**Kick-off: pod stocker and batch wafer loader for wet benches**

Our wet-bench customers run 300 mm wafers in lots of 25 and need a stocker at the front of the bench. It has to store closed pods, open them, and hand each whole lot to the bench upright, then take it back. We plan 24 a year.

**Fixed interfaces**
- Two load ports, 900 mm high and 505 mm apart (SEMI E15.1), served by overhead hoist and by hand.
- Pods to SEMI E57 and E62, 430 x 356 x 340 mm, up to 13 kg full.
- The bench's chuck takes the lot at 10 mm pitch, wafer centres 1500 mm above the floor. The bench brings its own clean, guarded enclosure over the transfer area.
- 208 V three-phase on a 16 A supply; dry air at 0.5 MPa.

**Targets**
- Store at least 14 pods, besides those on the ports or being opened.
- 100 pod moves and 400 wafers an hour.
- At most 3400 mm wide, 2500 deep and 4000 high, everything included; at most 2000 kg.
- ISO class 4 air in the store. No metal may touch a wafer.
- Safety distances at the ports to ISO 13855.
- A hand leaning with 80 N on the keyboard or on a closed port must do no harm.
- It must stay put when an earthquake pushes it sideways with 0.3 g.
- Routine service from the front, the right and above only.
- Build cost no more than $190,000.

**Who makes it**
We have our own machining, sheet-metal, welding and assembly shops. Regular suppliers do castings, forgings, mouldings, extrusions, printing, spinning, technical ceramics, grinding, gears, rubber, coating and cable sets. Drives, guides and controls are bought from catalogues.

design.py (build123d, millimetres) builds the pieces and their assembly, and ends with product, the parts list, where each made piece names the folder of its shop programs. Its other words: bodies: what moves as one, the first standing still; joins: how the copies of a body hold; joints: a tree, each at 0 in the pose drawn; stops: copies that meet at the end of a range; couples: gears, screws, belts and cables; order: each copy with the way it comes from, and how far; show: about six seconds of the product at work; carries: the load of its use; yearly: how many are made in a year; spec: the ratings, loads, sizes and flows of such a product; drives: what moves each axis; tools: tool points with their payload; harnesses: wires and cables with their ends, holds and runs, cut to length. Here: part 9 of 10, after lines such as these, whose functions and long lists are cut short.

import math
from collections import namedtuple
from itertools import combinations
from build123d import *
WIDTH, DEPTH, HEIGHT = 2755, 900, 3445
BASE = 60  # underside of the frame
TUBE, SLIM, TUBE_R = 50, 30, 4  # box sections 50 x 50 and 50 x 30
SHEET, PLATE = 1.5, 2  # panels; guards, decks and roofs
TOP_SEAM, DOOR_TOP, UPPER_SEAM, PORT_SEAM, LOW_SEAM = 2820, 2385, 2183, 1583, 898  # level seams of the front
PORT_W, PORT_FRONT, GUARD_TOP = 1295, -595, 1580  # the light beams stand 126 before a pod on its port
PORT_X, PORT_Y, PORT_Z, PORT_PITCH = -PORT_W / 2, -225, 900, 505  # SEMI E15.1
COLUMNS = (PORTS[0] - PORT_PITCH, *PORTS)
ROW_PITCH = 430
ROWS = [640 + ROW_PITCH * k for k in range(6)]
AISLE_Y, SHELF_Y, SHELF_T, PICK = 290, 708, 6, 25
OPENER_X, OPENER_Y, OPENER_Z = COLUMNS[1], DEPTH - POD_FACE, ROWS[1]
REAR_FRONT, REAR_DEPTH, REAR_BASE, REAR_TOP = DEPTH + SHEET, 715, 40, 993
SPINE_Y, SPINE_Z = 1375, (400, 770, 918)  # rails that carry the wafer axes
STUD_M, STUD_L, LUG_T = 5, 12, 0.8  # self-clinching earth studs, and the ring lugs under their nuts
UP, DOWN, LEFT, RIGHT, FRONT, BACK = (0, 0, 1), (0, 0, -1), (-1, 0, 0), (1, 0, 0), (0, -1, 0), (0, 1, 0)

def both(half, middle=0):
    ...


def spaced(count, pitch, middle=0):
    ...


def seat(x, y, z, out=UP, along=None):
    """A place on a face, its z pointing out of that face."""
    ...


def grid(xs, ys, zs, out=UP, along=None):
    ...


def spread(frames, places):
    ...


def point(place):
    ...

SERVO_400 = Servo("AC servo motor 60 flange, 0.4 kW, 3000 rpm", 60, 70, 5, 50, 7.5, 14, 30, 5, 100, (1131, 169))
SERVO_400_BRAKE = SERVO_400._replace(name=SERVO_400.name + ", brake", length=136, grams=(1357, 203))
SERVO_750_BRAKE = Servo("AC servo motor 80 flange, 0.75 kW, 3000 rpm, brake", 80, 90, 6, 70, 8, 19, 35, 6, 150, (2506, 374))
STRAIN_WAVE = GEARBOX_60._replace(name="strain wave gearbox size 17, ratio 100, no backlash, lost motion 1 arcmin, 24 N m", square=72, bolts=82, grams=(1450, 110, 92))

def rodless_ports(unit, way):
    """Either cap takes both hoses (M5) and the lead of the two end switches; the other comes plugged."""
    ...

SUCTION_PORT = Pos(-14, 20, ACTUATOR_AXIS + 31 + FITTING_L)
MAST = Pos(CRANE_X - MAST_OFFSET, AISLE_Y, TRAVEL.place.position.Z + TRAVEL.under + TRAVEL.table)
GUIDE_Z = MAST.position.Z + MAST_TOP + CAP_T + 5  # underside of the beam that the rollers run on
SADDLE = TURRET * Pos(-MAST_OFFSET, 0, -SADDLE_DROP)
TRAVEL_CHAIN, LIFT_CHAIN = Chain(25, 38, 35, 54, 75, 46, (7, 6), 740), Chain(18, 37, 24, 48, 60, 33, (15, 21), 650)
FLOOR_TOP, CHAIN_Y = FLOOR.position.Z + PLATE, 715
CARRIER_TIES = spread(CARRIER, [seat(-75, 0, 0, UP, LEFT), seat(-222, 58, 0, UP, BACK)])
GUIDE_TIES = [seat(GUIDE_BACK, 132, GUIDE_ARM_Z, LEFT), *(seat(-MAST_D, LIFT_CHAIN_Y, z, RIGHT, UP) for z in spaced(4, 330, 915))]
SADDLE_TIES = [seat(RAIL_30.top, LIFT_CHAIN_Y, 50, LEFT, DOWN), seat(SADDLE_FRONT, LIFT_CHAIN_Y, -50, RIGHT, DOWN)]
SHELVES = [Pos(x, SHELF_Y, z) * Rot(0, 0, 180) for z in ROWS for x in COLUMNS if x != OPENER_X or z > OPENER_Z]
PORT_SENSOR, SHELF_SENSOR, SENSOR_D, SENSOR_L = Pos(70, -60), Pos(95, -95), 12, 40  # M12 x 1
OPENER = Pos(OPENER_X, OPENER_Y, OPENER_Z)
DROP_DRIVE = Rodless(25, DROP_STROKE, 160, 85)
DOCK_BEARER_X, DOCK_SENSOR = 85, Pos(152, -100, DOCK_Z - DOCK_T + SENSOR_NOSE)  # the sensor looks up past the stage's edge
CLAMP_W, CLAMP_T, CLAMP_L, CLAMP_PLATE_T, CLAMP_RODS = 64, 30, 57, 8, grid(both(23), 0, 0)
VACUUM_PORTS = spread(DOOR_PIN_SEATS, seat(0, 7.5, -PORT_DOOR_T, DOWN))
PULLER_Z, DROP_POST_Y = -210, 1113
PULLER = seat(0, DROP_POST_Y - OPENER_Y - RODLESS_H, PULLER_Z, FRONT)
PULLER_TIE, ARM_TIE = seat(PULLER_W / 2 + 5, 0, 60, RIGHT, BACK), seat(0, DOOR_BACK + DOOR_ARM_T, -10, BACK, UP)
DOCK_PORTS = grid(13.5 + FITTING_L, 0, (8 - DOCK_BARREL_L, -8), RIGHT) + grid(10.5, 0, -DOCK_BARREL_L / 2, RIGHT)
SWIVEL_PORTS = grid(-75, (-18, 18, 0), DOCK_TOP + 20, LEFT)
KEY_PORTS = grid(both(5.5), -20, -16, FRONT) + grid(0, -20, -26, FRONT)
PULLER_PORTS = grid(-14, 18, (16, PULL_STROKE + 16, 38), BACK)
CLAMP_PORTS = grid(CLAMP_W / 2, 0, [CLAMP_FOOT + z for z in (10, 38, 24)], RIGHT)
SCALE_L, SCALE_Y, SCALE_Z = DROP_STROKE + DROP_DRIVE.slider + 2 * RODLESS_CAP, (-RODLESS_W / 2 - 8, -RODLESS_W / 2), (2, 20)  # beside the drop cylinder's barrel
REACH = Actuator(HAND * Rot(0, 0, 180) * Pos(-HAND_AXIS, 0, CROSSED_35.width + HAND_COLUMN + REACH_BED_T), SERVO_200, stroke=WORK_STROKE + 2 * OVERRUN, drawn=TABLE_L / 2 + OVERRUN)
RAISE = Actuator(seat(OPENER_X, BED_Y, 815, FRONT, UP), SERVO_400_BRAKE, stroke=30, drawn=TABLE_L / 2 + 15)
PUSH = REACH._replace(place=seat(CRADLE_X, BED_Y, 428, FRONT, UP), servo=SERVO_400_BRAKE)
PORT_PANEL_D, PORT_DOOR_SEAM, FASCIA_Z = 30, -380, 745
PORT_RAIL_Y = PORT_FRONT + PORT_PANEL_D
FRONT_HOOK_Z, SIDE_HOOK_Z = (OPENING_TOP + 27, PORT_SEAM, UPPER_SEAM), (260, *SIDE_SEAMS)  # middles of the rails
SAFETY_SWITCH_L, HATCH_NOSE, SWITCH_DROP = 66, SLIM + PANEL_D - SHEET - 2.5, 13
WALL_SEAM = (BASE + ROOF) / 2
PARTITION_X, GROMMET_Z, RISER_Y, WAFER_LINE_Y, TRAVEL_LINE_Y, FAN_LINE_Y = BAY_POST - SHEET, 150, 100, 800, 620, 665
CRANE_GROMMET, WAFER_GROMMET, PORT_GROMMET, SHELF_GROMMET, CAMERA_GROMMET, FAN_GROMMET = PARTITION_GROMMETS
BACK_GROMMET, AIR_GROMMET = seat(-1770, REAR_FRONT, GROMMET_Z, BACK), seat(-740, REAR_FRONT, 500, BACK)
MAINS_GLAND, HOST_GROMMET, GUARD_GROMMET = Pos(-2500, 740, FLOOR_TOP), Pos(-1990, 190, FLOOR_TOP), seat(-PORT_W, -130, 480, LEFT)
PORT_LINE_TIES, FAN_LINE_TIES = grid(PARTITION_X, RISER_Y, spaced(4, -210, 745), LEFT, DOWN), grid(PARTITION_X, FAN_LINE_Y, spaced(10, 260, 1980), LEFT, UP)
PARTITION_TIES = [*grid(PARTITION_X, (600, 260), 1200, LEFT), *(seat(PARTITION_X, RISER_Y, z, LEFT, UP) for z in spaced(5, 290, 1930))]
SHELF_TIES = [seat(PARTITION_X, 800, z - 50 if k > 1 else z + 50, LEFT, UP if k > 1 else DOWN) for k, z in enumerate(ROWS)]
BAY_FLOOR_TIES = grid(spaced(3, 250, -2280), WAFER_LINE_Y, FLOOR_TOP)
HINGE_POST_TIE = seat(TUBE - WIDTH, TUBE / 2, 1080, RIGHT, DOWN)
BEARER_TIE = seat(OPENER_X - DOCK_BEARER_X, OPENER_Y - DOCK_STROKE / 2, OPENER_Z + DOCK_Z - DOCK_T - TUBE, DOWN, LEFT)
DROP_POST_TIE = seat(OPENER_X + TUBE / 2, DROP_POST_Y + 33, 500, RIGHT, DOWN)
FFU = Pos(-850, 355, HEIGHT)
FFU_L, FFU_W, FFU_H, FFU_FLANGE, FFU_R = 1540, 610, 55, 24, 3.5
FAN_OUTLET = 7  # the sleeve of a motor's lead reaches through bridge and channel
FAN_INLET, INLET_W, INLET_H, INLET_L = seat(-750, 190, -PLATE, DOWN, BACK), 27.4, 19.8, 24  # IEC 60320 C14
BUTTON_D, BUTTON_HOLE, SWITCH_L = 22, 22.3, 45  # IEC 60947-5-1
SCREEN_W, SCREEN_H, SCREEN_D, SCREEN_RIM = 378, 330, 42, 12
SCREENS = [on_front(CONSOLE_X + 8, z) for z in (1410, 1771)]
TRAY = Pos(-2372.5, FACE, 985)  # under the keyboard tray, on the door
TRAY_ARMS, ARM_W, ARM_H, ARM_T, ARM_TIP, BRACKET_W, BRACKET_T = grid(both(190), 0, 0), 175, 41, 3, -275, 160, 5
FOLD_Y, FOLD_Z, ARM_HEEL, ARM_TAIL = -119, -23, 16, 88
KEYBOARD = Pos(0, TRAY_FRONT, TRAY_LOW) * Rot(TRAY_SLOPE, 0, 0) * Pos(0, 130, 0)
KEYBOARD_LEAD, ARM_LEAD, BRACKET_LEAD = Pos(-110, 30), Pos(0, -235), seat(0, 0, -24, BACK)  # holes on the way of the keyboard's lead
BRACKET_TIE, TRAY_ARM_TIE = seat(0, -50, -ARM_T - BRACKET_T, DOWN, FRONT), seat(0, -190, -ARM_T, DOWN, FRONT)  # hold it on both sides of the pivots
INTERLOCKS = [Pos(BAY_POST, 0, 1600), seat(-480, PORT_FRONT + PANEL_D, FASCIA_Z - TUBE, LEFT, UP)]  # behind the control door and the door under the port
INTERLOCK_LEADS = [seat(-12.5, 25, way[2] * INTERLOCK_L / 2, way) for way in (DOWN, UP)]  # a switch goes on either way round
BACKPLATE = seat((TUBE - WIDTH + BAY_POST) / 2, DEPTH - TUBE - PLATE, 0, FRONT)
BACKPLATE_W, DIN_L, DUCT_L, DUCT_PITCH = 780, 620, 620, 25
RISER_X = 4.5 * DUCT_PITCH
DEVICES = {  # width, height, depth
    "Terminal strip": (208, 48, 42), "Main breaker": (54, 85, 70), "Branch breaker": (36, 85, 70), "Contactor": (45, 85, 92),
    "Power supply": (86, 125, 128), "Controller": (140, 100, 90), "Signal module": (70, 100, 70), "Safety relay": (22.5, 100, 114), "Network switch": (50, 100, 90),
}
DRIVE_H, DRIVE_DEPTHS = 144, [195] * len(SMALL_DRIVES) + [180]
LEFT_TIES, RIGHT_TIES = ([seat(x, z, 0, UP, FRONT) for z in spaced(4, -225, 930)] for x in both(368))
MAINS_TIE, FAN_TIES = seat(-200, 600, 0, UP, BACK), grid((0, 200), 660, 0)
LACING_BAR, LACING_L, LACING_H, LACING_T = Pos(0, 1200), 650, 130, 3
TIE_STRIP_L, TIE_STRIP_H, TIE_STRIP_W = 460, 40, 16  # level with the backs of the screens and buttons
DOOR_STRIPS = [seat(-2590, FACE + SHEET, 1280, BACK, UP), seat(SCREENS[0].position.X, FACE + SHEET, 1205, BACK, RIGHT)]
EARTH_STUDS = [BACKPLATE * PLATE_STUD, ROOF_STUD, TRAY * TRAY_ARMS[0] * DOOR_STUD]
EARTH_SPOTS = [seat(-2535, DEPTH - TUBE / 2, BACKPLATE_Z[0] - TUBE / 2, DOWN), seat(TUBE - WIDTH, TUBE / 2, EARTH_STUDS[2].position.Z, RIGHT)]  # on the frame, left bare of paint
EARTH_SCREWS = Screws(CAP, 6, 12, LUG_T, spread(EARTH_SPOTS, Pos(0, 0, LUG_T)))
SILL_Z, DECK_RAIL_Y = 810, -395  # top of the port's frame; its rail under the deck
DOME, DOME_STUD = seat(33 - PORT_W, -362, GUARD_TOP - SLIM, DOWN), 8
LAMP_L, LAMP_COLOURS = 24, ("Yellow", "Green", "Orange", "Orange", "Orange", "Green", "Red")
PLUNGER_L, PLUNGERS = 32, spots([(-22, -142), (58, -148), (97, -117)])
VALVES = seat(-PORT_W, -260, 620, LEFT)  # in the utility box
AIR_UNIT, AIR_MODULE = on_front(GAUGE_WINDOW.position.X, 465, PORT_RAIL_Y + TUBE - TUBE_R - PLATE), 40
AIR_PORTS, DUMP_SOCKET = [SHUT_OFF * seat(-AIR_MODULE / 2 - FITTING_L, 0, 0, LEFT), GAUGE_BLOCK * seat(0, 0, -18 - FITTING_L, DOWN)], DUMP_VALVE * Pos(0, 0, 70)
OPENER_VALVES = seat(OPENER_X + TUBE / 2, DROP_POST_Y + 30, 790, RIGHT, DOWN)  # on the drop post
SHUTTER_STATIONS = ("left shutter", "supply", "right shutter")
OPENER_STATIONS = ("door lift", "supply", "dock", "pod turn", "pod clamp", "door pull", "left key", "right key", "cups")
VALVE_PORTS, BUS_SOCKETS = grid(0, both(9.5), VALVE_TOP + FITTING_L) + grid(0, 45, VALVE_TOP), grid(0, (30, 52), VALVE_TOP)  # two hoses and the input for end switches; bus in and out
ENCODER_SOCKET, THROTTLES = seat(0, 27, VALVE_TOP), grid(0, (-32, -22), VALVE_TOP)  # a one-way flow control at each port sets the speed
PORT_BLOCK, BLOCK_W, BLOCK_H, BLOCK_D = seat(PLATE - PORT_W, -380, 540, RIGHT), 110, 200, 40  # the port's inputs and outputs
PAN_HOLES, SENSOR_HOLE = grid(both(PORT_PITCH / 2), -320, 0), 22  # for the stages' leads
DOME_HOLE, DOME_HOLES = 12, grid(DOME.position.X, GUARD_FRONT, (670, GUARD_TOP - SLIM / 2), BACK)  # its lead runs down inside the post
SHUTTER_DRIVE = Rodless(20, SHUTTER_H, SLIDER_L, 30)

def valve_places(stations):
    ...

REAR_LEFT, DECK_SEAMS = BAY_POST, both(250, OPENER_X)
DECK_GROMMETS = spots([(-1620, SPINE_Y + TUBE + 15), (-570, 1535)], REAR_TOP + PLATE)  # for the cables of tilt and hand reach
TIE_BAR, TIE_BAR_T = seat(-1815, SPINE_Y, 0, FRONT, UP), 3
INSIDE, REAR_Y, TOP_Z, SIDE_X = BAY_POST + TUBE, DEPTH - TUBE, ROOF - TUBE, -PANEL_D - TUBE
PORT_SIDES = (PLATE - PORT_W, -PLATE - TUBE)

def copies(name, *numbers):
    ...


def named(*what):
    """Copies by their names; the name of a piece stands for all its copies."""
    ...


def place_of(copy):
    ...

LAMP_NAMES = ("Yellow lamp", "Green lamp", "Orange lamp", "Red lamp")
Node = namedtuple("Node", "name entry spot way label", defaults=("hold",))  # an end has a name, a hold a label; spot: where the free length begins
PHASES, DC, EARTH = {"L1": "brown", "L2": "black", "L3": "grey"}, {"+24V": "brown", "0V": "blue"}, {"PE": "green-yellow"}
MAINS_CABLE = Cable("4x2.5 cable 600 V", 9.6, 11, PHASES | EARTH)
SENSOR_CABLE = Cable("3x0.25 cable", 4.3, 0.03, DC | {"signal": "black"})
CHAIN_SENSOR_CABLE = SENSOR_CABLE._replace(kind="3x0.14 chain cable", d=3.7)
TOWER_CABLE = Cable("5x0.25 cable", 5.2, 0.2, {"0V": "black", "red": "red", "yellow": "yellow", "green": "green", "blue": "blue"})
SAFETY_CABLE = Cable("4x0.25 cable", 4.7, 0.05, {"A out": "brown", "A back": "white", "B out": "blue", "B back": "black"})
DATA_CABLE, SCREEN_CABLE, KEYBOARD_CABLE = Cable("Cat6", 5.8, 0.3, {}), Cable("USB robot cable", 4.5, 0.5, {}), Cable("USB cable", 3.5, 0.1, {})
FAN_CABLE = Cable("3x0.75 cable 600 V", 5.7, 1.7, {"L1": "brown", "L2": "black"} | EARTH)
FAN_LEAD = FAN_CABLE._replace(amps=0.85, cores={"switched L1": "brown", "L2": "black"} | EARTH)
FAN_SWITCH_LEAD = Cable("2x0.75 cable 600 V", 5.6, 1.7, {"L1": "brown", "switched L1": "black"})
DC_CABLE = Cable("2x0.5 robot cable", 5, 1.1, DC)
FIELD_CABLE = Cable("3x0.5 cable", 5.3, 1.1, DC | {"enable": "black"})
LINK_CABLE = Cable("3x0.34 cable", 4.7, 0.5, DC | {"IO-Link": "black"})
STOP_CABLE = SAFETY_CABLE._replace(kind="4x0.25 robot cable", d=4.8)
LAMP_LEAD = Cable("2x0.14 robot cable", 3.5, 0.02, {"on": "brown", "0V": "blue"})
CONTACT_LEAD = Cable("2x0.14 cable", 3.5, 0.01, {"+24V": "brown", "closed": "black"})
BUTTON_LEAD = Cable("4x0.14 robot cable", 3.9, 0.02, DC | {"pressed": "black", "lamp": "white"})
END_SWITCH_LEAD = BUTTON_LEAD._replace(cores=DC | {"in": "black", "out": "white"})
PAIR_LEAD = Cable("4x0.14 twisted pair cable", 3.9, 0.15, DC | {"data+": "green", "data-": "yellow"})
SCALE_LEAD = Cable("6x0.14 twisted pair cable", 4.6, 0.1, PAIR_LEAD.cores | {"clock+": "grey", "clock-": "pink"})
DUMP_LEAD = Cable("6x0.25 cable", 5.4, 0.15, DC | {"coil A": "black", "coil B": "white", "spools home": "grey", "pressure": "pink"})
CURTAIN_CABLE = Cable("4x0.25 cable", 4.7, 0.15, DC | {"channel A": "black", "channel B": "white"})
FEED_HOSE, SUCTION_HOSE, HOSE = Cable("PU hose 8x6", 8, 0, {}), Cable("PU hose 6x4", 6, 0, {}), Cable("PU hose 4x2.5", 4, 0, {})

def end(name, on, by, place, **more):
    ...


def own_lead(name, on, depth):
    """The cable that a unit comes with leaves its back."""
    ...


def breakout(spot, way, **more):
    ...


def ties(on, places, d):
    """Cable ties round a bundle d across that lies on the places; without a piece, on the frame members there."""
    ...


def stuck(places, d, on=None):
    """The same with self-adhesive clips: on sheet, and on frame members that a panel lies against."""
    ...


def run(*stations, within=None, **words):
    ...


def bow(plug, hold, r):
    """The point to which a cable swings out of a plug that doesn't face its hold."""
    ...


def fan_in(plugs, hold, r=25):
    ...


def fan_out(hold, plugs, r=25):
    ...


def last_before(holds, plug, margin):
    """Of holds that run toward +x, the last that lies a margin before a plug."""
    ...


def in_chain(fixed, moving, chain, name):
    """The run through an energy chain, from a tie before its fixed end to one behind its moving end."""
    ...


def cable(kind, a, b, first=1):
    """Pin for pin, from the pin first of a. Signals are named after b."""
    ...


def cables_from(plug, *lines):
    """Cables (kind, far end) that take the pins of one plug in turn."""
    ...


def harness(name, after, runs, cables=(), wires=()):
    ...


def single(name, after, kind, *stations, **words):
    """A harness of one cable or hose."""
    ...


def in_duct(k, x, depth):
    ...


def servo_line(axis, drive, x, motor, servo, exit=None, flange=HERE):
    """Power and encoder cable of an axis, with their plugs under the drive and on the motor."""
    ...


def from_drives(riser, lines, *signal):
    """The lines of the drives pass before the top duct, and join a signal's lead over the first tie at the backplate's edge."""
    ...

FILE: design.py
def relay_input(name, k):
    """One of the six plugs on the first safety relay."""
    return end(name, "Safety relay-1", "pluggable 3.81 4", place_of("Safety relay-1") * seat(0, spaced(6, 12.5)[k - 1], DEVICES["Safety relay"][2] + 5), keyed="coding pins")


def to_motor(hold, line, *bows):
    """Both cables of a motor from their last hold; bows: points on the way, measured from the plug."""
    return [run(hold, [plug.spot + Vector(bow) for bow in bows], plug) for plug in line.motor]


def crane_harness():
    travel = servo_line("travel", "Servo drive-4", 15, "Travel servo", SERVO_400)
    turn = servo_line("turn", "Servo drive-4", -15, "Axis motor-1", SERVO_400)
    reach = servo_line("reach", "Servo drive-3", 15, "Axis motor-2", SERVO_400, DOWN)
    lift = servo_line("lift", "Lift servo drive", 0, "Lift motor", SERVO_750_BRAKE)
    riser = ties("Backplate", spread(BACKPLATE, RIGHT_TIES), 23)
    floor = ties("Floor grille", grid((-1695, -1455, -1215), CHAIN_Y, FLOOR_TOP), 23)
    beside = ties("Floor grille", grid((-1455, -1155, -795, -435), TRAVEL_LINE_Y, FLOOR_TOP), 13)
    arm, *guide = ties("Chain guide", spread(MAST, GUIDE_TIES), 16)
    carrier, tongue, *saddle = (hold._replace(label="moving end") for hold in ties("Chain carrier", spread(MAST, CARRIER_TIES), 20) + ties("Saddle", spread(SADDLE, SADDLE_TIES), 16))
    gauge, seated = device_front("pod seat input", "Signal module-1", "pluggable 3.81 3", 20, 32), own_lead("pod seat", "Pod seat sensor", SENSOR_L)
    runs = [
        *from_drives(riser, (reach, travel, turn, lift), gauge, gauge.spot + (45, -35, 70), gauge.spot + (135, -5, 130)),
        run(saddle[-1], seated.spot + (-60, -45, -120), seated.spot + (-5, -5, -65), seated),
        run(riser[-1], CRANE_GROMMET.position + (-85, 20, 90), CRANE_GROMMET.position, floor, cover="ties"), run(floor[0], beside), *to_motor(beside[-1], travel),
        in_chain(floor[-1], carrier, TRAVEL_CHAIN, "Travel chain"), run(carrier, tongue.spot + (60, 58, 0), tongue, cover="ties"), *to_motor(tongue, lift, (-85, -10, -15), (-42, -5, 45)),
        run(tongue, arm, arm.spot + (-2, -190, 0), guide, cover="ties"), in_chain(guide[-1], saddle[0], LIFT_CHAIN, "Lift chain"), run(saddle),
        *to_motor(saddle[-1], turn, (-40, -42, 0)), *(run(saddle[-1], SADDLE.position + (85, -115, -195), SADDLE.position + (200, -95, -280), plug, slack=70) for plug in reach.motor),
    ]
    return harness("Crane", "Door switch", runs, [*(one for line in (travel, turn, reach, lift) for one in line.cables), cable(CHAIN_SENSOR_CABLE, gauge, seated)])


def wafer_harness():
    raising = servo_line("hand lift", "Servo drive-3", -15, "Raise servo", RAISE.servo)
    reach = servo_line("hand reach", "Servo drive-2", 15, "Reach servo", REACH.servo)
    turn = servo_line("hand turn", "Servo drive-2", -15, "Hand gearbox", STRAIN_WAVE.servo, flange=Pos(0, 0, -STRAIN_WAVE.length))
    tilt = servo_line("tilt", "Servo drive-1", 15, "Tilt motor", SERVO_400_BRAKE)
    push = servo_line("pusher", "Servo drive-1", -15, "Push servo", PUSH.servo)
    riser, floor = ties("Backplate", spread(BACKPLATE, LEFT_TIES), 26), ties("Bay floor", BAY_FLOOR_TIES, 26)
    post = ties("Tie bar", spread(TIE_BAR, grid((260, 600), 0, TIE_BAR_T)), 26)
    spine = [hold for xs, d in (((-1690, -1490, -1220), 23), ((-1000, -720), 14)) for hold in ties(None, grid(xs, SPINE_Y + TUBE / 2, SPINE_Z[1] - TUBE / 2, DOWN), d)]
    tilt_hole, reach_hole = (grommet.position for grommet in DECK_GROMMETS)
    over_motor = breakout((reach.motor[0].spot + reach.motor[1].spot) / 2 + (0, 0, 75), DOWN)
    circuit, docked = relay_input("docking circuit", 6), own_lead("docking switch", "Docking switch", SAFETY_SWITCH_L)
    vacuum = open_end("works vacuum", (post[0].spot.X + 70, post[0].spot.Y - 30, 30), UP)
    suction = [end(f"{axis.lower()} suction", f"{axis} actuator", "fitting", place_of(f"{axis} actuator") * SUCTION_PORT) for axis in ("Reach", "Push")]
    runs = [
        *from_drives(riser, (raising, reach, turn, tilt, push), circuit, circuit.spot + (-45, -30, 65), circuit.spot + (-210, 35, 125)),
        run(spine[0], docked.spot + (-45, -85, -200), docked.spot + (0, -45, -45), docked),
        run(riser[-1], floor[0].spot + (-125, 20, 110), floor, WAFER_GROMMET.position, BACK_GROMMET.position, post[0].spot + (5, -130, -105), post, spine, cover="ties"),
        *to_motor(post[0], push), *to_motor(spine[2], raising), *to_motor(spine[2], turn, (-120, 60, -50)),
        *(run(spine[0], tilt_hole + (0, 8, -190), tilt_hole, plug) for plug in tilt.motor),
        run(spine[-1], spine[-1].spot + (115, 75, 15), reach_hole, reach_hole + (0, -5, 230), over_motor.spot + (-22, 145, 125), over_motor, cover="grey spiral"), *to_motor(over_motor, reach),
        run(vacuum, post[0]), run(over_motor, over_motor.spot + (-55, -10, -60), suction[0]), run(vacuum, suction[1].spot + (-110, -90, -90), suction[1]),
    ]
    cables = [one for line in (raising, reach, turn, tilt, push) for one in line.cables]
    return harness("Wafer axes", "Reach servo", runs, [*cables, cable(CURTAIN_CABLE, circuit, docked), *(cable(SUCTION_HOSE, vacuum, port) for port in suction)])


def device_front(name, on, by, x, y=0):
    return end(name, on, by, place_of(on) * seat(x, y, DEVICES[on.split("-")[0]][2] + 5, UP, BACK), keyed="coding pins")


def shelf_harness():
    plugs = [device_front(f"inputs {k}", "Signal module-2", "pluggable 3.81 18", x) for k, x in enumerate(spaced(3, 22), 1)]
    sensors = [own_lead(f"place {k}", copy, SENSOR_L) for k, copy in enumerate(copies("Presence sensor")[2:])]
    before, behind_wall = (breakout(SHELF_GROMMET.position + (x, 0, 0), RIGHT) for x in both(40))
    trunk = [hold for k, (place, d) in enumerate(zip(SHELF_TIES, (10, 13, 19, 17, 14, 10)))
             for hold in ties("Upper partition" if k > 2 else "Lower partition", place * seat(0, 0, -SHEET, DOWN), d)]
    over_rail = (INSIDE + 14, trunk[2].spot.Y, WALL_SEAM)
    runs = [*(run(plug, before) for plug in plugs), run(before, behind_wall), run(behind_wall, trunk[2], over_rail, trunk[3:], cover="ties"), run(behind_wall, trunk[1::-1], cover="ties")]
    for z, branch in zip(ROWS, trunk):
        served = [sensor for sensor, shelf in zip(sensors, [OPENER, *SHELVES]) if shelf.position.Z == z]
        row = stuck(grid([x - 200 for x in COLUMNS], REAR_Y, z - SHELF_T - TUBE / 2, FRONT), 9)
        over_clamp = stuck(seat(OPENER_X, REAR_Y - CLAMP_T, z - 26, FRONT), 9, "Clamp cylinder") if z == OPENER_Z + ROW_PITCH else []
        runs += [run(branch, row[:2], over_clamp, row[2]), *(run(min(row, key=lambda hold: abs(hold.spot.X - sensor.spot.X)), sensor.spot + (-12, 18, -22), sensor) for sensor in served)]
    return harness("Shelves", "Door switch", runs, [cable(SENSOR_CABLE, plugs[k // 6], sensor, 3 * (k % 6) + 1) for k, sensor in enumerate(sensors)])


def block_socket(name, by, x, y, **more):
    return end(name, "Port block", by, PORT_BLOCK * Pos(x, y, BLOCK_D), keyed="labels", **more)


def open_end(name, spot, way):
    return Node(name, {"by": "open", "at": point(Pos(spot)), "out": list(way)}, Vector(spot), Vector(way))


def in_series(circuit, switches):
    """Pins 5 and 6 of a safety switch are its inputs."""
    links = [cable(CURTAIN_CABLE, a, b) for a, b in zip(switches, switches[1:])]
    return [cable(CURTAIN_CABLE, circuit, switches[0]),
            *(link | {"cores": [[net, pin if net in DC else str(int(pin) + 2), *rest] for net, pin, *rest in link["cores"]]} for link in links)]


def switch_loops(circuit, muting, hold):
    """Runs and cables of the hatch and shutter switches: from the partition along the guide beam, down the front corner post, and behind the header."""
    switches = sorted((own_lead(copy.lower(), copy, SAFETY_SWITCH_L) for copy in copies("Hatch switch")), key=lambda switch: -switch.spot.Z)
    beam_z, through = GUIDE_Z + TUBE - 12, CAMERA_GROMMET.position + (0, 0, 8)
    riser = stuck([*grid(INSIDE, 40, (2880, 3120), RIGHT, UP), seat(INSIDE, 170, beam_z, RIGHT)], 5)
    beam = stuck(grid(spaced(8, 215, -985), AISLE_Y - SLIM / 2, beam_z, FRONT), 5)
    post = stuck(grid(-TUBE, 40, (3080, 2960, 2690, 2500, 2320, 1980, 1850, 1720, 1520, 1390), LEFT, DOWN), 7)
    forks = [breakout(Vector(-TUBE - 10, 42, z), DOWN) for z in (2900, 2265, 2180, 1665)]
    down = sorted(post + forks, key=lambda station: -station.spot.Z)
    runs = [run(hold, through + (-40, 0, -35), through, through + (55, -15, 50), riser, beam), run(beam[-1], beam[-1].spot + (70, -70, -10), switches[0]), run(beam[-1], beam[-1].spot + (85, -150, -20), down)]
    runs += [run([fork for fork in (*forks, post[-1]) if fork.spot.Z > switch.spot.Z + 80][-1], switch.spot + 30 * switch.way + (0, 0, 30), switch) for switch in switches[1:]]
    left, right = (own_lead(copy.lower(), copy, SAFETY_SWITCH_L) for copy in copies("Shutter switch"))
    top, *face = stuck([seat(-120, SLIM / 2, FRONT_HOOK_Z[0] + TUBE / 2, UP, LEFT), *grid(spaced(5, -185, PORT_X), 0, FRONT_HOOK_Z[0], FRONT, LEFT)], 5)
    runs += [run(post[-1], top, right.spot + (45, 0, 10), right.spot + (20, 0, 35), right),
             run(right, right.spot + (-20, -8, 35), right.spot + (-42, -20, 0), face, left.spot + (42, -20, 0), left.spot + (20, -8, 35), left)]
    return runs, in_series(circuit, switches) + in_series(muting, [right, left])


def bay_harness():
    """Along the lacing bar to the partition; up to door switch, tower, camera and hatches; down to the host and the port."""
    tower, camera = (end(name, on, by, place_of(on) * seat(0, 0, -12, DOWN)) for name, on, by in (("tower", "Tower base", "M12 5"), ("camera", "Camera", "M12 8")))
    switch, host = end("door switch", "Door switch", "lead", INTERLOCKS[0] * INTERLOCK_LEADS[0]), open_end("host", HOST_GROMMET.position - (0, 0, 60), UP)
    port = [block_socket(f"port {what}", by, x, -75) for what, by, x in zip(("stop", "curtain", "network", "supply"), ("M12 4", "M12 4", "M12 8", "M12 4"), spaced(4, 26))]
    relays = [relay_input("door circuit", 2), relay_input("stop circuit", 3), device_front("curtain circuit", "Safety relay-2", "pluggable 3.81 4", 0)]
    network = [device_front(f"{what} line", "Network switch-1", "RJ45", 0, y) for what, y in zip(("camera", "port", "host"), spaced(3, 21))]
    outputs = [device_front("tower outputs", "Signal module-1", "pluggable 3.81 5", 20), device_front("field supply", "Signal module-1", "pluggable 3.81 3", -10)]
    bar = ties("Lacing bar", spread(BACKPLATE * LACING_BAR, grid((40, 170, 300), 0, LACING_H)), 17)
    wall = ties("Lower partition", PARTITION_TIES[:2], 18) + ties("Lower partition", PARTITION_TIES[2:4], 11) + ties("Upper partition", PARTITION_TIES[4:], 10)
    rail, down = stuck(grid((-2020, -2250), SLIM, DOOR_TOP, BACK), 6), ties("Lower partition", PORT_LINE_TIES, 14)
    floor = stuck(grid((-1660, -1460), TUBE / 2, BASE + TUBE) + grid(TUBE / 2 - PORT_W, TUBE, 125, BACK, RIGHT), 13)
    guard, below = stuck(grid(PLATE - PORT_W, -220, 140, RIGHT, FRONT), 13, "Left guard"), breakout(PORT_BLOCK.position + (115, 0, -150), UP)
    runs = [*(one for plugs, hold in zip((relays, network, outputs), bar) for one in fan_in(plugs, hold, 35)), run(bar, wall, cover="ties"), run(wall[2], switch),
            run(wall[-2], rail, tower.spot + (0, 40, -45), tower),
            run(wall[-1], CAMERA_GROMMET.position + (-40, 0, -35), CAMERA_GROMMET.position, camera.spot + (-45, 50, 0), camera),
            run(wall[1], down, cover="ties"), run(down[-1], HOST_GROMMET.position, host),
            run(down[-1], PORT_GROMMET.position + (-70, 5, 70), PORT_GROMMET.position, floor, floor[-1].spot + (55, -10, 0), floor[-1].spot + (85, -90, 0), guard, below, cover="ties"), *fan_out(below, port)]
    kinds = (SAFETY_CABLE, SAFETY_CABLE, CURTAIN_CABLE, DATA_CABLE, DATA_CABLE, DATA_CABLE, TOWER_CABLE, FIELD_CABLE)
    circuits = [relay_input("hatch circuit", 1), device_front("muting circuit", "Safety relay-2", "pluggable 3.81 4", 0, 22)]
    switch_runs, switch_cables = switch_loops(*circuits, wall[-1])
    cables = [*map(cable, kinds, relays + network + outputs, (switch, *port[:2], camera, port[2], host, tower, port[3])), *switch_cables]
    return harness("Bay", "Port bolt-4", [*runs, *fan_in(circuits, bar[0], 35), *switch_runs], cables)


def bus_cords():
    """Patch cords from the controller: through the five drives, and through the switch and both signal blocks."""
    def on_top(on, x):
        return on, place_of(on) * seat(x, DEVICES[on.split("-")[0]][1] / 2, 35, BACK, RIGHT)

    drives = [(on, place_of(on) * seat(0, y, depth)) for on, depth in zip(named("Servo drive", "Lift servo drive"), DRIVE_DEPTHS) for y in (22, 48)]
    motion = [("Controller-1", place_of("Controller-1") * seat(-50, 20, DEVICES["Controller"][2] + 5)), *drives[:-1]]
    signals = [on_top("Controller-1", 55), *(on_top(on, x) for on in ("Network switch-1", "Signal module-1") for x in both(13)), on_top("Signal module-2", 20)]
    plugs = [end("in" if k % 2 else "out", on, "RJ45", place, keyed="labels") for k, (on, place) in enumerate(motion + signals)]
    return [single(f"Bus {k}", "Door switch", DATA_CABLE, a, arch(a, b, 38), b) for k, (a, b) in enumerate(zip(plugs[::2], plugs[1::2]), 1)]


def arch(a, b, r):
    """The way between two plugs that face the same side."""
    top = max(a.spot.dot(a.way), b.spot.dot(a.way)) + r
    p, q = (plug.spot + a.way * (top - plug.spot.dot(a.way)) for plug in (a, b))
    return [p + (q - p).normalized() * r, q - (q - p).normalized() * r] if (q - p).length > 4 * r else [(p + q) / 2]


def screen_socket(k, what, by, y):
    return end(f"screen {k} {what}", f"Screen-{k}", by, SCREENS[k - 1] * seat(SCREEN_RIM - SCREEN_W / 2, y, -25, LEFT))


def on_strip(k, xs, d):
    return ties(f"Tie strip-{k}", spread(place_of(f"Tie strip-{k}"), grid(xs, 0, TIE_STRIP_H)), d)


def console_harness():
    """Along the left wall, and in a hanging loop from the hinge post to the door."""
    pictures = [device_front(f"picture {k}", "Controller-1", "USB-C", x, -15) for k, x in enumerate((-30, -10), 1)]
    aux = device_front("console outputs", "Controller-1", "pluggable 3.81 10", 25)
    circuits = [relay_input(f"stop circuit {k}", k + 3) for k in (1, 2)]
    screens = [[screen_socket(k, "supply", "pluggable 3.81 2", -60), screen_socket(k, "picture", "USB-C", -90)] for k in (1, 2)]
    stops, buzzer, reset = [own_lead(f"stop {k}", f"Stop switch-{k}", SWITCH_L) for k in (1, 2)], own_lead("buzzer", "Buzzer", SWITCH_L), own_lead("reset", "Reset button", SWITCH_L)
    bar = ties("Lacing bar", spread(BACKPLATE * LACING_BAR, grid((-200, -310), 0, LACING_H, UP, LEFT)), 15)
    post, = ties(None, HINGE_POST_TIE, 16)
    wall, riser, across = on_strip(1, spaced(3, 170), 16), on_strip(2, (-200, -50, 80, 210), 12), on_strip(3, spaced(3, 170), 10)
    runs = [*fan_in(circuits, bar[0]), *fan_in([*pictures, aux], bar[1], 35), run(bar, wall, post.spot + (0, 55, 95), post, cover="ties"),
            run(post, post.spot + (18, 0, -290), (post.spot + riser[0].spot) / 2 + (0, 5, -345), riser[0].spot + (0, 6, -290), riser[0]),
            run(riser), run(riser[0], across), *fan_out(riser[1], screens[0]), *fan_out(riser[3], screens[1]),
            *fan_out(across[0], stops[:1]), *fan_out(across[1], stops[1:]), *fan_out(across[-1], [buzzer, reset])]
    cables = [*cables_from(aux, *((DC_CABLE, plugs[0]) for plugs in screens), (LAMP_LEAD, buzzer), (BUTTON_LEAD, reset)),
              *(cable(SCREEN_CABLE, near, plugs[1]) for near, plugs in zip(pictures, screens)), *(cable(STOP_CABLE, *pair) for pair in zip(circuits, stops))]
    return harness("Console", "Door hinge", runs, cables)


def keyboard_lead():
    """Through the tray, its left arm and the door, to the hub in the lower screen; it hangs free between the pivots."""
    keyboard, hub = end("keyboard", "Keyboard", "lead", TRAY * KEYBOARD * KEYBOARD_LEAD * seat(0, 0, 0, DOWN)), screen_socket(1, "hub", "USB-A", -125)
    arm, door = ((TRAY * TRAY_ARMS[0] * hole).position for hole in (ARM_LEAD, BRACKET_LEAD))
    edge = ties("Tie strip-2", DOOR_STRIPS[0] * seat(-170, TIE_STRIP_W / 2, TIE_STRIP_H - PLATE / 2, BACK), 4)
    fixed, moving = (ties(on, TRAY * TRAY_ARMS[0] * place, 6) for on, place in (("Tray bracket-1", BRACKET_TIE), ("Tray arm-1", TRAY_ARM_TIE)))
    loop = (TRAY * TRAY_ARMS[0] * Pos(0, FOLD_Y, FOLD_Z)).position
    return single("Keyboard", "Tray pivot", KEYBOARD_CABLE, hub, edge, door + (0, 28, 28), door, fixed, loop, moving, arm, arm + (25, -8, 22), keyboard, cover="sleeve")


def fascia_harness():
    """Lamps, buttons and light curtain, along the front of the deck rail."""
    lamp_ends = [own_lead(f"lamp {k}", copy, LAMP_L) for k, copy in enumerate(sorted(named(LAMP_NAMES), key=lambda copy: place_of(copy).position.X), 1)]
    call, stop = own_lead("call button", "Call button", SWITCH_L), own_lead("port stop", "Stop switch-3", SWITCH_L)
    receiver, sender = (end(f"curtain {what}", copy, "lead", place_of(copy) * seat(6, 315 * way[1], 11, way)) for what, copy, way in zip(("receiver", "sender"), copies("Light curtain"), (BACK, FRONT)))
    plugs = [block_socket(name, f"pluggable 3.81 {poles}", 0, y) for name, poles, y in (("left lamps", 18, 85), ("right lamps", 18, 63), ("curtain", 8, 41))]
    above = breakout(PORT_BLOCK.position + (75, -50, 160), UP)
    rail = [hold for k, place in enumerate(grid(spaced(9, 120, -690), DECK_RAIL_Y - TUBE / 2, SILL_Z - 35, FRONT)) for hold in stuck(place, 18 - 1.25 * k)]
    runs = [*fan_in(plugs, above), run(above, rail, cover="ties"), run(above, receiver.spot - (0, 0, 80), receiver), run(rail[-1], sender.spot + (-25, 2, -90), sender),
            *(run(last_before(rail, one, 25), one, slack=33) for one in (call, *lamp_ends, stop))]  # they are wired before the fascia goes on
    lines = [(LAMP_LEAD, lamp) for lamp in lamp_ends]
    cables = [*cables_from(plugs[0], *lines[:len(LAMP_COLOURS)], (BUTTON_LEAD, call)), *cables_from(plugs[1], *lines[len(LAMP_COLOURS):], (SAFETY_CABLE, stop)),
              *cables_from(plugs[2], (CURTAIN_CABLE, receiver), (CURTAIN_CABLE, sender))]
    return harness("Fascia", "Port bolt-4", runs, cables)


def stage_harnesses():
    """Plungers and presence sensors along the back of the deck rail; each tag reader has a lead of its own under it."""
    plugs = [block_socket(f"stage {k}", "pluggable 3.81 9", 20, y) for k, y in enumerate((15, -7), 1)]
    above, rail = breakout(PORT_BLOCK.position + (110, 30, 90), UP), stuck(grid(spaced(5, 150, -790), DECK_RAIL_Y + TUBE / 2, SILL_Z - 40, BACK, RIGHT), 12)
    runs, cables, readers = [*fan_in(plugs, above), run(above, rail, cover="ties")], [], []
    for k, (plug, hole) in enumerate(zip(plugs, spread(place_of("Port pan"), PAN_HOLES)), 1):
        lines = [(CONTACT_LEAD, own_lead(copy.lower(), copy, PLUNGER_L)) for copy in copies("Seat plunger")[3 * k - 3:3 * k]]
        lines.append((SENSOR_CABLE, own_lead(f"presence {k}", f"Presence sensor-{k}", SENSOR_L)))
        through = breakout(hole.position + (5, 5, -5), UP)
        runs += [run(last_before(rail, through, 60), through, cover="ties"), *(run(through, (through.spot + one.spot) / 2, one) for _, one in lines)]
        cables += cables_from(plug, *lines)
        socket, reader = block_socket("block", "M8 4", -40, 37 - 22 * k), own_lead(f"reader {k}", f"Tag reader-{k}", 0)
        under = stuck(grid(range(-1090, round(reader.spot.X) - 60, 150), DECK_RAIL_Y + 30 - 20 * k, SILL_Z - TUBE, DOWN), 4)
        readers.append(single(f"Reader {k}", "Port block screw", PAIR_LEAD, socket, under, hole.position + (-25, -30, -52), hole.position + (-5, -10, 0), reader.spot + (0, 36, -40), reader))
    return [harness("Stages", "Port block screw", runs, cables), *readers]


def dome_lead():
    socket, dome = block_socket("block", "M8 4", -40, -40, fitted_in_place=True), own_lead("dome", "Dome", DOME_STUD)
    low, high = (hole.position for hole in DOME_HOLES)
    outside = [socket.spot + (30, 0, 0), (socket.spot.X + 30, -442, socket.spot.Z + 60), (socket.spot.X + 30, -442, low.Z), (low.X, -442, low.Z)]
    return single("Dome", "Port block screw", PAIR_LEAD, socket, outside, low - (0, 28, 0), high - (0, 28, 0), high + (0, 25, 0), dome.spot + (0, -50, 14.5), dome.spot + (0, 0, 14.5), dome, dressed=True, cover="sleeve")


def service_switch_lead():
    """Along the back of the port's top rail; the block puts it in series with the port's stop button."""
    socket, switch = block_socket("block", "M8 4", -5, -40), end("service door", "Door switch-2", "lead", INTERLOCKS[1] * INTERLOCK_LEADS[1])
    rail = stuck(grid(spaced(3, 145, -880), PORT_RAIL_Y + TUBE, FASCIA_Z - 35, BACK, RIGHT), 5)
    return single("Service door switch", "Port block screw", SAFETY_CABLE, socket, socket.spot + (105, -20, 85), rail, rail[-1].spot + (85, 2, -26), switch)


AirLine = namedtuple("AirLine", "valve drive cables")
ISLANDS = {"Valve island": SHUTTER_STATIONS, "Opener island": OPENER_STATIONS}


def on_station(name, island, station, by, socket):
    return end(name, island, by, place_of(island) * valve_places(ISLANDS[island])[station] * socket, keyed="labels")


def air_line(station, on, ports):
    """Two hoses from a valve to its drive, and the lead of the drive's end switches."""
    island = next(name for name, stations in ISLANDS.items() if station in stations)
    valve = [on_station(f"{station} valve {what}", island, station, by, socket) for what, by, socket, _ in zip(("A", "B", "input"), ("fitting", "fitting", "M8 4"), VALVE_PORTS, ports)]
    far = [end(f"{station} {what}", on, by, place_of(on) * port) for what, by, port in zip(("A", "B", "switches"), ("fitting", "fitting", "lead"), ports)]
    return AirLine(valve, far, list(map(cable, (HOSE, HOSE, END_SWITCH_LEAD), valve, far)))

def supply_lines():
    """Works air through the air unit, and IO-Link from the port's block, to the first island; the block also works the dump valve."""
    inlet, outlet = (end(name, "Air unit", "fitting", AIR_UNIT * port) for name, port in zip(("inlet", "outlet"), AIR_PORTS))
    air, bus = on_station("island", "Valve island", "supply", "fitting", VALVE_PORTS[0]), on_station("island", "Valve island", "supply", "M12 4", BUS_SOCKETS[1])
    works, socket = open_end("works air", inlet.spot + (-15, 50, -430), UP), block_socket("block", "M12 4", 39, -40)
    enable, dump = block_socket("block", "M12 8", 40, 41), end("dump valve", "Air unit", "M12 8", AIR_UNIT * DUMP_SOCKET)
    panel = stuck(seat(works.spot.X, AIR_UNIT.position.Y + PLATE, 240, BACK, UP), 8, "Air panel")
    guard, through = stuck(seat(PLATE - PORT_W, -330, 330, RIGHT), 8, "Left guard"), GUARD_GROMMET.position + (0, -14, 2)
    return [single("Air supply", "Port bolt-4", FEED_HOSE, works, panel, inlet.spot + (75, 15, -70), inlet),
            single("Air feed", "Port bolt-4", FEED_HOSE, outlet, outlet.spot + (-70, 20, -105), guard, through + (70, -60, -70), through, air.spot + (-90, 60, -65), air),
            single("Dump valve", "Port block screw", DUMP_LEAD, enable, dump.spot + (-10, 65, 55), dump),
            single("Island bus", "Port bolt-4", LINK_CABLE, socket, socket.spot + (45, 100, 0), GUARD_GROMMET.position + (0, -6, 13), bus.spot + (-40, 110, -80), bus.spot + (-35, 35, -10), bus)]


def air_harness():
    """From the first island to the shutters, on along the base rails to the opener's island, and from there back to dock and pod clamp."""
    left, right = (air_line(f"{side} shutter", f"Shutter cylinder-{k}", rodless_ports(SHUTTER_DRIVE, way)) for k, side, way in ((1, "left", LEFT), (2, "right", RIGHT)))
    dock, swivel, clamp = air_line("dock", "Dock cylinder", DOCK_PORTS), air_line("pod turn", "Swivel body", SWIVEL_PORTS), air_line("pod clamp", "Clamp cylinder", CLAMP_PORTS)
    dock.drive[0].entry["after"] = named("Dock plate screw")[0]  # the back sheet hides this port later
    onward_ends, feed = ([on_station(f"air {way}", island, "supply", "fitting", VALVE_PORTS[1]), on_station(f"bus {way}", island, "supply", "M12 4", BUS_SOCKETS[0])] for island, way in zip(ISLANDS, ("out", "in")))
    guard, back = GUARD_GROMMET.position + (0, 0, -4), AIR_GROMMET.position
    box, before, behind_sheet = breakout(VALVES.position + (-130, 20, -55), DOWN), breakout(back - (0, 25, 0), BACK), breakout(OPENER_VALVES.position + (155, -20, -60), UP)
    post, = stuck(seat(PORT_SIDES[0] + TUBE, -TUBE / 2, 300, RIGHT, DOWN), 17)
    front = stuck(grid(spaced(6, 190, -655), SLIM, BASE + TUBE), 14)
    rails = stuck(grid(SIDE_X + TUBE / 2, (170, 350, 530, 710), BASE + TUBE, UP, BACK) + grid((-200, -410, -620), DEPTH - TUBE / 2, BASE + TUBE, UP, LEFT), 12)
    risers = stuck([seat(TUBE - PORT_W, 32, 330, RIGHT, UP), seat(-TUBE, 32, 330, LEFT, UP)], 9)
    opener_post, = stuck(seat(OPENER_X + DOCK_BEARER_X, REAR_Y, 720, FRONT, UP), 12)
    bearers = ties(None, [Pos(2 * DOCK_BEARER_X, 0) * BEARER_TIE, BEARER_TIE], 9)
    between = OPENER_X + PORT_PITCH / 2  # two columns of pods
    low, high = stuck(grid(between, DEPTH, (850, 1240), FRONT, UP), 9, "Main back sheet")
    lower_rail, upper_rail = stuck([seat(between, REAR_Y, ROWS[1] - 30, FRONT, UP), seat(OPENER_X + 150, REAR_Y, ROWS[2] - 42, FRONT, LEFT)], 9)
    runs = [*fan_in(left.valve + right.valve + onward_ends, box), run(box, guard + (-80, -25, 12), guard, guard + (55, 25, -25), post, front, cover="ties"),
            run(post, post.spot + (5, 28, -40), risers[0]), *fan_out(risers[0], left.drive), run(front[-1], risers[1]), *fan_out(risers[1], right.drive),
            run(front[-1], rails, stuck(seat(back.X, DEPTH, 260, FRONT, UP), 12, "Main back sheet"), before.spot + (0, -50, -55), before),
            run(before, back + (5, 120, 30), behind_sheet, cover="ties"), *fan_out(behind_sheet, feed + dock.valve + swivel.valve + clamp.valve),
            run(before._replace(way=-before.way), before.spot + (-20, -55, 60), opener_post, cover="ties"), *(run(opener_post, (OPENER_X + 190, port.spot.Y, port.spot.Z - 45), port) for port in dock.drive),
            run(opener_post, bearers[0].spot + (55, 55, -25), bearers), *(run(bearers[1], (bearers[1].spot + port.spot) / 2 - (125, 0, 0), port) for port in swivel.drive),
            run(opener_post, low, lower_rail, high, upper_rail.spot + (85, 0, -65), upper_rail), *fan_out(upper_rail, clamp.drive)]
    cables = [*map(cable, (FEED_HOSE, LINK_CABLE), onward_ends, feed), *(one for line in (left, right, dock, swivel, clamp) for one in line.cables)]
    return harness("Air", "Rear bolt", runs, cables)


def door_harnesses():
    """The opener's island feeds the drop cylinder from above, and the port door through a hanging loop."""
    lift, pull, cups = air_line("door lift", "Drop cylinder", rodless_ports(DROP_DRIVE, RIGHT)), air_line("door pull", "Puller body", PULLER_PORTS), air_line("cups", "Port door", VACUUM_PORTS)
    keys = [air_line(f"{side} key", copy, KEY_PORTS) for side, copy in zip(("left", "right"), copies("Key actuator"))]
    over, under = breakout(OPENER_VALVES.position + (45, -35, 175), LEFT), breakout(OPENER_VALVES.position + (110, -20, -140), DOWN)
    fixed, moving = ties(None, DROP_POST_TIE, 16) + ties("Puller body", OPENER * PULLER * PULLER_TIE, 16)
    arm, top = ties("Door arm", OPENER * ARM_TIE, 14) + stuck(OPENER * ARM_TIE * Pos(170, 0), 4, "Door arm")
    scan, mapper = on_station("mapper input", "Opener island", "cups", "M8 4", VALVE_PORTS[2]), own_lead("mapper", "Wafer mapper", SENSOR_L)
    counter = on_station("height input", "Opener island", "door lift", "M12 8", ENCODER_SOCKET)
    scale = end("door height", "Drop scale", "lead", place_of("Drop scale") * seat(SCALE_L / 2, sum(SCALE_Y) / 2, sum(SCALE_Z) / 2, RIGHT))
    r = (fixed.spot.Y - moving.spot.Y) / 2
    runs = [*fan_in([plug for line in (pull, *keys, cups) for plug in line.valve] + [scan], under), run(under, fixed, cover="ties"),
            run(fixed, fixed.spot + (8, -r, -r - 20), (moving.spot.X, moving.spot.Y, fixed.spot.Z), moving), *fan_out(moving, pull.drive, 40), run(moving, arm),
            *fan_out(arm, [*keys[0].drive, *keys[1].drive, cups.drive[1]], 22), run(arm, top, bow(cups.drive[0], top, 22), cups.drive[0]), *fan_out(top, [mapper], 22)]
    return [harness("Door lift", "Opener island screw", [*fan_in([*lift.valve, counter], over, 45), *fan_out(over, [*lift.drive, scale])], [*lift.cables, cable(SCALE_LEAD, counter, scale)]),
            harness("Port door", "Suction cup", runs, [*(one for line in (pull, *keys, cups) for one in line.cables), cable(CHAIN_SENSOR_CABLE, scan, mapper)])]


def wafer_sensor_harness():
    """From the spare inputs of the opener's island, round the drop post and under the deck."""
    inputs = on_station("wafer inputs", "Opener island", "supply", "M12 8", BUS_SOCKETS[1])
    cradle, hand = (own_lead(name, copy, SENSOR_L) for name, copy in zip(("cradle wafers", "hand wafers"), copies("Wafer sensor")))
    post, bearer = stuck([seat(OPENER_X, DROP_POST_Y + TUBE, 905, BACK), seat(DECK_SEAMS[0], cradle.spot.Y, REAR_TOP - TUBE, DOWN, LEFT)], 7)
    runs = [run(inputs, inputs.spot + (28, -5, 30), (inputs.spot.X, post.spot.Y, post.spot.Z + 5), post), *fan_out(post, [hand]), run(post, bearer), *fan_out(bearer, [cradle])]
    return harness("Wafer sensors", "Docking switch", runs, cables_from(inputs, (SENSOR_CABLE, cradle), (SENSOR_CABLE, hand)))


def fan_harnesses():
    """A cord from the terminals to the inlet under the roof; in the plenum, from there by a plug to the socket box, the switch and both motors."""
    terminal, plug = terminals("fan terminals", "Terminal strip-1", -1, 30, 5.2), end("fan plug", "Fan inlet", "C13", FFU * FAN_INLET * Pos(0, 0, 3))
    wall = [hold for place in FAN_LINE_TIES for hold in ties("Upper partition" if place.position.Z > WALL_SEAM else "Lower partition", place, 6)]
    cord = single("Fan cord", "Roof screw", FAN_CABLE, terminal, ties("Backplate", spread(BACKPLATE, FAN_TIES), 6), wall,
                  FAN_GROMMET.position + (-40, 0, -40), FAN_GROMMET.position, plug.spot + (-60, 15, -55), plug)

    def clips(xs, ys, way):
        return stuck(spread(FFU, grid(xs, ys, FFU_H - SHEET, DOWN, way)), 10, "Fan housing")

    box, switch = end("socket box", "Fan sockets", "Micro-Fit 2x6", place_of("Fan sockets") * seat(0, 0, -12, DOWN)), end("fan switch", "Fan switch", "screw", place_of("Fan switch") * seat(0, 0, -12, DOWN), pitch=8)
    inlet = end("fan inlet", "Fan inlet", "screw", FFU * FAN_INLET * seat(-INLET_W / 2, 0, 5 - INLET_L, LEFT), pitch=5)
    motors = [own_lead(f"{side} fan", copy, FAN_OUTLET) for side, copy in zip(("left", "right"), copies("Fan motor"))]
    front = stuck(spread(FFU, grid(spaced(7, -182, -26), SHEET + PLATE - FFU_W / 2, 13, BACK)), 13, "Filter clamp")
    feed, tail = (end(f"roof {what}", "Main roof", "Micro-Fit 3", FFU * seat(FAN_INLET.position.X, 60, 4, way), **more)
                  for what, way, more in (("socket", BACK, {"mates": "Fans.roof plug"}), ("plug", FRONT, {"after": "@fan unit"})))
    corner, = clips(FAN_INLET.position.X, -160, BACK)
    runs = [run(box, arch(box, switch, 55), switch), *fan_in([box], front[0], 35), run(front, corner), run(corner, tail)]
    leads, sockets = [], []
    for motor, under, hold in zip(motors, copies("Fan channel"), (front[4], front[0])):  # each motor is plugged in its channel
        plug, socket = (end(f"{motor.name} {what}", under, "Micro-Fit 3", place_of(under) * seat(0, 110, PLATE + 4, way), **more)
                        for what, way, more in (("plug", FRONT, {"mates": f"Fans.{motor.name} socket"}), ("socket", BACK, {})))
        bridge, = stuck(place_of(under) * seat(0, 180, PLATE, UP, FRONT), 10, under)
        runs.append(run(hold, (bridge.spot.X + 30, hold.spot.Y + 25, hold.spot.Z), bridge, socket))
        leads.append(single(motor.name.capitalize(), "Fan box nut", FAN_LEAD, plug, bow(motor, plug, 22), motor))
        sockets.append((FAN_LEAD, socket))
    return [cord, harness("Fans", "Fan box nut", runs, cables_from(box, (FAN_CABLE, tail), (FAN_SWITCH_LEAD, switch), *sockets)),
            single("Fan feed", "Fan inlet", FAN_CABLE, inlet, feed), *leads]


def terminals(name, on, side, x=0, pitch=6):
    """Screw terminals on the upper (1) or lower (-1) side of a rail device."""
    _, height, depth = DEVICES[on.split("-")[0]]
    return end(name, on, "ferrule", place_of(on) * seat(x, side * height / 2, min(depth - 22, 35), (0, side, 0), RIGHT), pitch=pitch)


def mains_harness():
    inlet = terminals("mains", "Terminal strip-1", -1, -70, 5.2)
    supply = open_end("supply", MAINS_GLAND.position - (0, 0, 60), UP)
    gland = breakout(MAINS_GLAND.position + (0, 0, 9), UP, by="Mains gland-1")
    return harness("Mains", "Door switch", [run(supply, gland, ties("Backplate", BACKPLATE * MAINS_TIE, 11), inlet)], [cable(MAINS_CABLE, supply, inlet)])


def earth_harnesses():
    """Backplate and frame are bonded to the earth terminals, the control door to its hinge post, and the roof to the fan inlet's earth pin."""
    to_plate, to_frame = (terminals("earth", "Terminal strip-1", -1, x) for x in (-98, -88))
    inlet = end("earth", "Fan inlet", "screw", FFU * FAN_INLET * seat(INLET_W / 2, 0, 5 - INLET_L, RIGHT))
    plate, roof, door = (end("stud", stud, f"ring M{STUD_M}", place * seat(0, 0, 0, way, UP)) for stud, place, way in zip(copies("Earth stud"), EARTH_STUDS, (RIGHT, FRONT, FRONT)))
    rail, post = (end("frame", screw, f"ring M{EARTH_SCREWS.m}", place * seat(0, 0, 0, way, UP)) for screw, place, way in zip(copies("Earth screw"), EARTH_SPOTS, (BACK, FRONT)))
    loop = [post.spot + (18, 0, -200), (post.spot + door.spot) / 2 + (0, 25, -260), door.spot + (0, 40, -200)]
    bonds = (("Backplate", "Terminal strip", 4, to_plate, plate), ("Frame", "Terminal strip", 4, to_frame, rail.spot + (0, -42, 25), rail),
             ("Door", "Door hinge", 4, post, loop, door), ("Roof", "Fan inlet", 1.5, inlet, roof))
    return [harness(f"{name} earth", after, [run(*way)], wires=[["PE", f"{way[0].name}.1", f"{way[-1].name}.1", f"{mm2} mm2 green-yellow"]]) for name, after, mm2, *way in bonds]


def panel_harness():
    """Single wires in the three ducts, which two risers join."""
    rows = [
        [terminals("X1", "Terminal strip-1", 1, -70, 5.2), terminals("Q1 in", "Main breaker-1", -1, pitch=18), terminals("F1 out", "Branch breaker-1", -1, pitch=18),
         terminals("F2 out", "Branch breaker-2", -1, pitch=18), terminals("X2", "Terminal strip-1", 1, 30, 5.2), terminals("K1 out", "Contactor-1", -1, pitch=9),
         terminals("K2 in", "Contactor-2", -1, pitch=9), terminals("G1 in", "Power supply-1", -1, pitch=8)],
        [terminals("Q1 out", "Main breaker-1", 1, pitch=18), terminals("F1 in", "Branch breaker-1", 1, pitch=18), terminals("F2 in", "Branch breaker-2", 1, pitch=18),
         terminals("K1 in", "Contactor-1", 1, pitch=9), terminals("K2 out", "Contactor-2", 1, pitch=9), terminals("G1 out", "Power supply-1", 1, pitch=8),
         terminals("A1", "Controller-1", -1), terminals("A2", "Signal module-1", -1), terminals("A3", "Signal module-2", -1), terminals("A4", "Network switch-1", -1),
         terminals("S1", "Safety relay-1", -1, pitch=5), terminals("S2", "Safety relay-2", -1, pitch=5)],
        [end(f"T{k}", copy, "pluggable 5.08 10", place_of(copy) * seat(0, -DRIVE_H / 2, 62, FRONT), keyed="labels", mm2=5)  # two wire entries to a pole
         for k, copy in enumerate(named("Servo drive", "Lift servo drive"), 1)] + [terminals("S2 out", "Safety relay-2", 1, pitch=5)],
    ]
    runs, risers = [], []
    for k, row in enumerate(rows, 1):
        slots = [2 * DUCT_PITCH * round((plug.spot.X - BACKPLATE.position.X - DUCT_PITCH / 2) / (2 * DUCT_PITCH)) + DUCT_PITCH / 2 for plug in row]
        holds = {x: in_duct(k, x, 16 if k == 3 else 30) for x in sorted({*slots, RISER_X})}
        joints = [hold for x, hold in holds.items() if min(holds) < x < max(holds) or slots.count(x) > 1]
        risers.append(holds[RISER_X])
        runs.append(run(joints, within=f"Duct-{k}"))
        for x, plug in zip(slots, row):
            spot, joint = holds[x].spot, min(joints, key=lambda hold: (hold.spot - holds[x].spot).length)
            runs.append(run(joint, [spot] * (joint is not holds[x]), spot + (0, 0, math.copysign(32, plug.spot.Z - spot.Z)), plug, dressed=True))
    runs += [run(a, a.spot + (0, 0, 32), b.spot - (0, 0, 32), b, dressed=True, cover="spiral") for a, b in zip(risers, risers[1:])]
    lines = [  # size, amps, nets, and the terminals that each passes in turn: (end, first pin)
        ("2.5 mm2 600 V", 11, "mains ", PHASES, [("X1", 1), ("Q1 in", 1)]),
        ("2.5 mm2 600 V", 11, "", PHASES, [("Q1 out", 1), ("K1 in", 1)]),
        ("2.5 mm2 600 V", 4, "", {"L1": "brown", "L2": "black"}, [("Q1 out", 1), ("F1 in", 1), ("F2 in", 1)]),
        ("2.5 mm2 600 V", 9, "link ", PHASES, [("K1 out", 1), ("K2 in", 1)]),
        ("2.5 mm2 600 V", 9, "drive ", PHASES, [("K2 out", 1), *((f"T{k}", 1) for k in range(5, 0, -1))]),
        ("2.5 mm2 600 V", 0, "", EARTH, [("X1", 4), *((f"T{k}", 4) for k in range(5, 0, -1))]),
        ("1 mm2 600 V", 2.5, "supply ", {"L1": "brown", "L2": "black"}, [("F1 out", 1), ("G1 in", 1)]),
        ("1 mm2 600 V", 1.7, "fan ", {"L1": "brown", "L2": "black"}, [("F2 out", 1), ("X2", 1)]),
        ("1 mm2 600 V", 0, "", EARTH, [("X1", 4), ("X2", 3), ("G1 in", 3)]),
        ("0.75 mm2", 3, "", DC, [("G1 out", 1), *((f"T{k}", 5) for k in range(5, 0, -1))]),
        ("1.5 mm2", 8, "", DC, [("G1 out", 3), ("A3", 1), ("A2", 1), ("A4", 1), ("S2", 1), ("S1", 1), ("A1", 1)]),
        ("0.75 mm2", 1, "", {"stops clear": "red"}, [("S1", 3), ("S2", 3)]),
        ("0.75 mm2", 1, "", {"enable": "red"}, [("A2", 3), ("S2", 4), ("K2 out", 4), ("K1 in", 4)]),
        ("0.75 mm2", 0.3, "", {"coil return": "white"}, [("S1", 4), ("K1 in", 5), ("K2 out", 5)]),
        ("0.5 mm2", 0.1, "safe ", {"stop A": "orange", "stop B": "violet", "speed A": "grey", "speed B": "pink"}, [("S2 out", 1), *((f"T{k}", 7) for k in range(1, 6))]),
    ]
    wires = [[prefix + net, f"{a}.{i + k}", f"{b}.{j + k}", f"{size} {colour}", amps]
             for size, amps, prefix, nets, chain in lines for k, (net, colour) in enumerate(nets.items()) for (a, i), (b, j) in zip(chain, chain[1:])]
    return harness("Backplate", "Safety relay", runs, wires=wires)


HARNESSES = [mains_harness(), *earth_harnesses(), panel_harness(), crane_harness(), shelf_harness(), bay_harness(), wafer_harness(), *bus_cords(), console_harness(),
             keyboard_lead(), fascia_harness(), *stage_harnesses(), dome_lead(), service_switch_lead(), *supply_lines(), air_harness(), *door_harnesses(), wafer_sensor_harness(), *fan_harnesses()]

product = {
    "name": "FOUP stocker with batch wafer handling",
    "yearly": 24,
